Our laboratories and customers run chromatographs with autosamplers, and every sample needs its own small container.
We need a clear 2 mL screw-thread autosampler vial, supplied empty and used once; caps, septa and inserts are bought separately.

1. Volume: 20 million a year.
2. Tray: it stands in flat-bottomed round pockets, 12.0 to 12.5 mm across. Overall height is 32 ±0.2 mm, because the samplers are set for it.
3. Cap: it takes our 9-425 caps. The neck thread is round, right-handed and single-start, 9.2 mm over the crests, 0.5 mm deep, 1.5 mm pitch, with at least 6 mm from rim to shoulder. A 1 mm silicone septum with a PTFE face seals on the rim. Caps are tightened to about 70 N mm.
4. Filling: 2 mL nominal capacity, 1.5 mL normal fill. Users must be able to judge 0.5, 1.0 and 1.5 mL by eye, within 10%.
5. Needle: its tip stops 2 mm above the pocket's floor. No more than 100 µL may be left out of its reach. It pushes with up to 10 N, normally on the capped rim, but on the inside bottom if it is set too low. Neither may break the vial.
6. Inserts: a 6 mm insert, 31 mm long, must drop in and end level with the rim, within 0.3 mm.
7. Handling: gripper fingers 2 mm high hold the uncapped vial on a plain cylinder between thread and shoulder.
8. Contents: water, methanol, ethanol, acetonitrile, hexane and dichloromethane, without tainting the sample. Service is from -40 to 121 °C, including an autoclave.
9. Identification: room for handwriting, at least 12 x 15 mm, that solvent spills do not lift.
10. Empty mass: 2.5 g at most.
11. It must stand on a 10 degree slope, empty or filled.
12. It must drain when turned upside down after rinsing.

---

## What the numbers ask for

Nothing moves, so the work is in fitting several faces into 32 mm of height. Heights below are from the tray.

- **Needle on the capped rim:** 10 N down through the neck and shoulder.
- **Needle on the inside bottom:** 10 N at a point. This governs the floor.
- **Cap:** 70 N mm of closing torque. The septum is the spring that loads thread and rim.
- **Heat:** a drop of about 100 K if the vial leaves the autoclave and meets cold water.

## A clear wall that solvents leave alone

Dichloromethane, clear sight and 121 °C have to be met together. If a surface is chilled by 100 K at once, its stress is at most EαΔT/(1−ν). For borosilicate glass 3.3 that is 64,000 × 3.3e-6 × 100 / 0.8 = 26 MPa. For soda-lime glass it is about 81 MPa.

| Choice | Option | Result |
|---|---|---|
| Material | Polypropylene | Hazy, and dichloromethane swells it |
| | Soda-lime glass | Three times the thermal stress; gives more alkali to the sample |
| | **Borosilicate glass 3.3** | Chosen |
| Body | 11.0 mm outside, 0.9 wall | 1.5 mL would reach 23.6 mm, up in the shoulder |
| | 11.9 mm outside | With +0.2 on the tube it is 12.1 and jams in a 12.0 pocket |
| | 11.6 mm, 1.2 wall | The side wall alone adds 0.4 g, giving 2.6 g |
| | **11.6 mm, 0.9 wall** | Chosen |
| Forming | Blown in a mould | Seams and an uneven wall, where sight, pocket fit and floor need an even one |
| | **Formed from drawn tube** | Chosen; the body keeps the tube's own diameter and wall |
| Marking | Paper label, 0.1 thick | Adds 0.2 to the diameter; a tube at 11.8 then fills a 12.0 pocket |
| | Ground marks | Scratches that start cracks |
| | **Fired enamel** | Chosen; 0.02 mm thick |

## Spending 32 mm of height

| Height | What is there |
|---|---|
| 0 | Standing ring |
| 1.0 | Inside floor |
| 20.9 | Level of 1.5 mL |
| 22.1 | End of the straight wall |
| 24.8 to 27.3 | Plain neck for the gripper |
| 28 to 31 | Crest of the full thread |
| 32 | Rim |

The shoulder slopes at 35 degrees from the horizontal, with a 2.4 mm round into the wall and 0.6 mm into the neck. A 60 degree slope to the same neck would drain faster, but the straight wall would end at about 21 mm, partway across the top level line. A flat shoulder would hold liquid when the vial is inverted. Inside, the slope runs parallel to the outside at 0.9 mm, and both its corners have 1.5 mm rounds.

## A floor between the insert and the needle

A 31 mm insert in a 32 mm vial puts the inside floor at 1.0 mm. The needle's tip is then 1.0 mm above the glass. Below the tip lie 75.4 mm² × 1.0 mm, less 5 µL for the corner round: 70 µL.

The underside is hollowed by 0.1 mm, which leaves 0.9 mm of glass in the middle, the same as the wall. The vial stands on a ring about 8.4 mm across, so a centre that bulges by less than 0.1 mm cannot make it rock. The hollow also keeps the glass that is stretched hardest off the tray, where it would be scratched.

For a point load on a plate resting on that ring, the stress is 3F/(2πt²) × [(1+ν) ln(a/r') + 1]. With F = 10 N, t = 0.9, a = 4.2, ν = 0.2 and r' = 0.325t, it is 25 MPa. A 0.7 mm floor would see 44 MPa.

The inside corner has a 0.9 mm radius and the heel 1.5 mm, so the glass runs round the corner without a thin spot.

## Neck, thread and rim

The cap fixes the thread at 9.2 x 1.5 mm and 0.5 mm deep, so the neck is 8.2 mm. The bead has a crest radius of 0.35 mm and 0.4 mm root blends, which hot glass can follow under a roller. Each end flattens into the neck over 45 degrees, so there is no blunt end to chip or to catch the cap.

There are two full turns. A third would leave only 1.0 mm of plain neck for 2 mm fingers. The upper edge of the bead stops just below the rim's outer round, so the sealing face stays unbroken.

The bore is 6.2 mm, with 0.1 mm a side round the insert. The neck wall is then 1.0 mm. The rim takes a 0.3 mm round outside and a 0.5 mm lead-in inside, which leaves a level ring 0.2 mm wide. A 6.6 mm bore would leave no level ring at all.

After the septum touches, an eighth of a turn squeezes it by 1.5/8 = 0.19 mm, or 19%. The thread's lead angle is atan(1.5/(π × 9.2)) = 3 degrees. At an estimated friction of 0.25 the friction angle is 14 degrees, so the cap holds itself.

## Reading and writing on the wall

The 9.8 mm bore holds 75.4 µL per millimetre. Level lines at 7.6, 14.3 and 20.9 mm therefore mark 0.49, 1.00 and 1.50 mL. Each is 0.6 mm high and 2.2 mm long.

A matt patch beside them spans all three lines and 165 degrees of the wall: 13.9 x 16.7 mm. It is laid out on the printing screen, with no relief in the vial's shape, and printed in the same pass. All the print lies on the straight wall, where a screen can roll.

## How it is made

| Piece | Material | Process | What it asks of the shape |
|---|---|---|---|
| Vial | Borosilicate glass 3.3 | Formed from tube on a rotary vial machine, then annealed | Tube's own wall, shallow round thread, straight bore for the plug, blended corners |
| Lines and patch (a coat) | White enamel | Screen-printed and fired | Straight, unbroken wall |

At 20 million a year, driven dies pay for themselves and no hand work is left. The bought stock is tube and enamel. Nothing is joined. The order is:

1. Roll the shoulder, neck and thread on the tube's end, against a plug in the bore.
2. Fire-polish the rim.
3. Part the vial off by flame and close the floor.
4. Anneal, which removes the forming stress.
5. Print and fire the enamel, then cool slowly so that no new stress is left.
6. Inspect from the standing ring, and pack.

## Check against the brief

| Need | Verdict |
|---|---|
| 1. 20 million a year | Process chosen for it; line rate to be tested |
| 2. Tray and height | Met: 32 mm nominal, with anything beyond ±0.2 rejected at inspection; a tube at 11.8 mm with enamel on both sides leaves 0.16 mm in the tightest pocket |
| 3. Cap | Thread sizes met; 7.2 mm from rim to the shoulder's blend. Seal, and the glass thread at 70 N mm, to be tested |
| 4. Filling | Nominal size met: 1.94 mL to the brim, 3% under, rounds to the 2 mL by which the trade calls a 12 x 32 vial, and leaves 0.44 mL above the normal fill. Levels met at nominal sizes: even the lower edge of the 0.5 mL line is 6% off. The spread of tube and floor is to be tested |
| 5. Needle | Reach met: 70 µL left. Rim: bending in the shoulder governs; as a plain cantilever strip it sees 6 × 10 N × 1.75 mm / (2π × 3.6 mm × 0.9²) = 6 MPa, under the 7 MPa that handbooks allow this glass in lasting tension, met. Floor: 25 MPa, above that value though the push is brief, so to be tested with scratched vials; if they break, the floor must be thicker and the buyer must allow a shorter insert |
| 6. Insert | Drops in with 0.1 mm a side and ends level, both at nominal sizes. The height's ±0.2 mm leaves only 0.1 mm for floor and insert, so the depth from rim to floor needs a tolerance of its own; the spread of floor and height is to be tested |
| 7. Gripper | Met: 2.5 mm of plain neck |
| 8. Contents and heat | Material suits them; taint, autoclave cycles and water freezing inside at -40 °C to be tested |
| 9. Handwriting | Size met: 13.9 x 16.7 mm. Solvent rub to be tested |
| 10. Mass | Met: 1.0 cm³ × 2.23 g/cm³ = 2.2 g |
| 11. Slope | Met: ring edge at 4.3 mm, centre of mass about 15 mm up, so it tips at atan(4.3/15) = 16 degrees; filled, the centre is lower |
| 12. Draining | Missed without a shake: no ledge inside, but surface tension can hold water in a 6.2 mm mouth until the vial is shaken. Water hangs in round mouths up to about 3.7 capillary lengths, 3.7 × 2.7 mm = 10 mm, and the neck is only 8.2 mm outside; the buyer must say whether a shake may follow the rinse, and how hard a one is needed is to be tested |

One more risk stays open. The insert has no margin in length. A long one presses on the septum inside the rim and takes squeeze from the seal. The brief lets it stand 0.3 mm proud, and the squeeze is only 0.19 mm. The seal must be tried with such an insert, and the buyer asked for a closer limit if it leaks.

The trade-offs I accept:

- A needle that hits the floor with 20 N doubles the stress to about 49 MPa, which scratched glass may not bear.
- The level ring on the rim is narrow, so a chip there spoils the seal.
- From some angles the white lines are seen against the far side of the white patch, and are harder to read; a small turn of the vial puts clear glass behind them.

The buyer's answer on draining holds up the vial's release, and no tube should be ordered before it is settled.

design.py (build123d, millimetres) builds the pieces and their assembly, and ends with product, the parts list, where each made piece names the folder of its shop programs. Its other words: order: each copy with the way it comes from, and how far; carries: the load of its use; yearly: how many are made in a year; spec: the ratings, loads, sizes and flows of such a product.

FILE: design.py
from math import cos, pi, radians, sin, tan

from build123d import *


# Body: vial 12x32, for tray holes of 12.0 to 12.5
BODY_R = 11.6 / 2
HEIGHT = 32
WALL = 0.9  # the tube's own wall
ROOM_R = BODY_R - WALL
HEEL_ROUND = 1.5
FLOOR_Z = 1.0  # an insert 31 long stands flush with the rim
DISH = FLOOR_Z - WALL  # leaves the floor as thick as the wall under the needle
DISH_R, RING_R, DISH_ROUND = 2.5, 4, 4  # hollow inside the standing ring

# Shoulder, gripper neck and rim
SHOULDER_Z, SHOULDER_ANGLE = 23.3, 35
SHOULDER_ROUND, NECK_ROUND = 2.4, 0.6
NECK_R = 8.2 / 2  # also the thread's root
BORE_R = 6.2 / 2  # takes inserts of 6
RIM_ROUND, MOUTH_ROUND = 0.3, 0.5  # fire-polished edges; the rim seals on the septum, the mouth leads tips in

# Thread: the standard 9-425 neck, for a septum cap; round crest and roots, right hand, one start
THREAD_D, PITCH = 9.2, 1.5
THREAD_TURNS = 2
THREAD_TOP = HEIGHT - 1
THREAD_FOOT = THREAD_TOP - THREAD_TURNS * PITCH
THREAD_AT = 180  # degrees from +X to both ends of the full thread
FLANK_ANGLE, CREST_ROUND = 30, 0.35  # leave the cap's half-round thread 0.18 of play along the axis
ROOT_ROUND = 0.4  # blends both flanks into the neck
TOE_R, TOE_RUN = NECK_R - 0.01, 0.49 * PITCH  # the blends end just under the neck's face, short of the next turn
BURIED_R = (NECK_R + BORE_R) / 2  # the bead's back, inside the neck's wall
FLANK_RISE = THREAD_D / 2 - TOE_R + CREST_ROUND / sin(radians(FLANK_ANGLE)) - CREST_ROUND  # to where the flanks meet
FLANK_RUN = FLANK_RISE * tan(radians(FLANK_ANGLE))
RUN_OUT = 45  # degrees over which each end flattens into the neck

# Fired enamel on the unbroken wall: three level lines, and left of them a matt patch to write on
ENAMEL = 0.02  # thickness
MARKS_ML = (0.5, 1.0, 1.5)
MARKS_Z = [round(FLOOR_Z + 1000 * ml / (pi * ROOM_R**2), 1) for ml in MARKS_ML]
MARK_WIDTH = 0.6
MARK_AT, MARK_ARC = 246, 22  # degrees from +X to the patch's edge, and from there along the lines
PATCH_ARC = 165  # the patch spans all three lines; it is printed with them and has no relief


def shoulder(r, depth=0):
    """The point (r, z) of the shoulder's slope, so deep under its outside."""
    slope = radians(SHOULDER_ANGLE)
    return r, round(SHOULDER_Z + (BODY_R - r) * tan(slope) - depth / cos(slope), 2)


# Half sections: corners as (r, z), or (r, z, radius) where they are rounded
BODY = [(0, DISH), (DISH_R, DISH, DISH_ROUND), (RING_R, 0, DISH_ROUND), (BODY_R, 0, HEEL_ROUND),
        (*shoulder(BODY_R), SHOULDER_ROUND), (*shoulder(NECK_R), NECK_ROUND)]
RIM = [(NECK_R, HEIGHT, RIM_ROUND), (0, HEIGHT)]
ROOM = [(0, FLOOR_Z), (ROOM_R, FLOOR_Z, WALL),
        (*shoulder(ROOM_R, WALL), SHOULDER_ROUND - WALL), (*shoulder(BORE_R, WALL), NECK_ROUND + WALL),
        (BORE_R, HEIGHT, MOUTH_ROUND), (NECK_R, HEIGHT), (NECK_R, HEIGHT + 1), (0, HEIGHT + 1)]


def section(corners):
    with BuildSketch() as sketch:
        Polygon(*[corner[:2] for corner in corners], align=None)
        for r, z, radius in (corner for corner in corners if len(corner) == 3):
            fillet(sketch.vertices().sort_by_distance((r, z, 0))[0], radius)
    return sketch.sketch


def bead(angle):
    """The corners of the thread's section, so many degrees up from its foot; the run-outs narrow and flatten."""
    fade = (max(-angle, angle - 360 * THREAD_TURNS, 0) / RUN_OUT) ** 2
    wide, high = 1 - fade / 2, 1 - 0.99 * fade
    z, flank, toe = THREAD_FOOT + PITCH * angle / 360, wide * FLANK_RUN, wide * TOE_RUN
    return [(BURIED_R, z - toe), (TOE_R, z - toe), (TOE_R, z - flank, wide * ROOT_ROUND),
            (TOE_R + high * FLANK_RISE, z, wide * CREST_ROUND),
            (TOE_R, z + flank, wide * ROOT_ROUND), (TOE_R, z + toe), (BURIED_R, z + toe)]


def make_vial():
    with BuildPart() as vial:
        # base, wall, shoulder and neck
        with BuildSketch(Plane.XZ):
            add(section(BODY + RIM))
        revolve(axis=Axis.Z)

        # thread with its run-outs
        for angle in range(-RUN_OUT, 360 * THREAD_TURNS + RUN_OUT + 1, 15):
            with BuildSketch(Plane.XZ.rotated((0, 0, THREAD_AT + angle))):
                add(section(bead(angle)))
        loft()

        # room, bore and the mouth's lead-in
        with BuildSketch(Plane.XZ):
            add(section(ROOM))
        revolve(axis=Axis.Z, mode=Mode.SUBTRACT)

        # level lines, standing on the wall
        with BuildSketch(Plane.XZ.rotated((0, 0, MARK_AT))):
            with Locations([(BODY_R, z) for z in MARKS_Z]):
                Rectangle(2 * ENAMEL, MARK_WIDTH)
        revolve(axis=Axis.Z, revolution_arc=MARK_ARC)
    return vial.part


if __name__ == "__main__":
    assembly = Compound(children=[
        Location() * make_vial(),  # Vial-1
    ])

RUN_OUT_RISE = round(PITCH * RUN_OUT / 360, 1)
THREAD = {"male": True, "d": THREAD_D, "pitch": PITCH,
          "from": [0, 0, THREAD_FOOT - RUN_OUT_RISE], "to": [0, 0, THREAD_TOP + RUN_OUT_RISE]}
GRAMS = 2.2
WEIGHT = round(GRAMS * 0.00981, 3)
FILLED = round((GRAMS + MARKS_ML[-1]) * 0.00981, 3)  # with water, without the cap's weight
# The cap and its septum are sold separately; their turns and torques are estimates
CAP_SNUG = 540  # degrees until the septum lands on the rim
CAP_TIGHT = CAP_SNUG + 45  # squeezes a septum of 1 by 19%
CAP_RUNS = 5  # N mm on the free thread
CAP_CLOSES = 70  # N mm: about 32 N on the septum, at a friction of 0.25 in the thread
ON_WALL = [BODY_R, 0, MARKS_Z[-1]]
ON_THREAD = [THREAD_D / 2, 0, THREAD_TOP - PITCH / 2]

product = {
    "name": "2 mL clear screw-thread autosampler vial",
    "yearly": 20_000_000,
    "pieces": {"Vial": {"folder": "vial", "material": "borosilicate glass 3.3", "finish": "clear", "threads": [THREAD]}},
    "order": [{"put": ["Vial-1"]}],
    "carries": [{"on": ["Vial-1"], "newtons": 10}],  # the sampler's needle, which bears on the rim through the septum
    "spec": {
        "size": [2 * BODY_R, 2 * BODY_R, HEIGHT],
        "grams": GRAMS,
        "mates": [["Vial-1", "vial 12x32"], ["Vial-1", "9-425 neck"]],
        "wetted": ["Vial-1"],
        "meets": ["water", "methanol", "ethanol", "acetonitrile", "hexane", "dichloromethane", "autoclave"],
        "range_c": [-40, 121],
        "acts": [
            {"act": "lift", "mate": "bench", "from": 0, "to": 40, "grip": "Vial-1", "at": ON_WALL,
             "by": ["weight"], "curve": [[0, WEIGHT], [40, WEIGHT]], "source": "worked"},
            {"act": "screw cap on", "mate": "9-425 cap", "from": 0, "to": CAP_TIGHT, "hold": "Vial-1", "at": ON_THREAD,
             "by": ["thread friction", "septum squeezed on the rim"],
             "curve": [[0, CAP_RUNS], [CAP_SNUG, CAP_RUNS], [CAP_TIGHT, CAP_CLOSES]], "source": "worked"},
            {"act": "tube into hole", "mate": "vial 12x32 hole", "from": 20, "to": 0, "grip": "Vial-1", "at": ON_WALL,
             "by": ["weight"], "curve": [[20, -FILLED], [0, -FILLED]], "source": "worked"},
            {"act": "tube from hole", "mate": "vial 12x32 hole", "from": 0, "to": 20, "grip": "Vial-1", "at": ON_WALL,
             "by": ["weight"], "curve": [[0, FILLED], [20, FILLED]], "source": "worked"},
            {"act": "screw cap off", "mate": "9-425 cap", "from": CAP_TIGHT, "to": 0, "hold": "Vial-1", "at": ON_THREAD,
             "by": ["thread friction", "septum squeezed on the rim"],
             "curve": [[CAP_TIGHT, CAP_CLOSES / 2], [CAP_SNUG, CAP_RUNS], [0, CAP_RUNS]], "source": "worked"},
        ],
    },
}
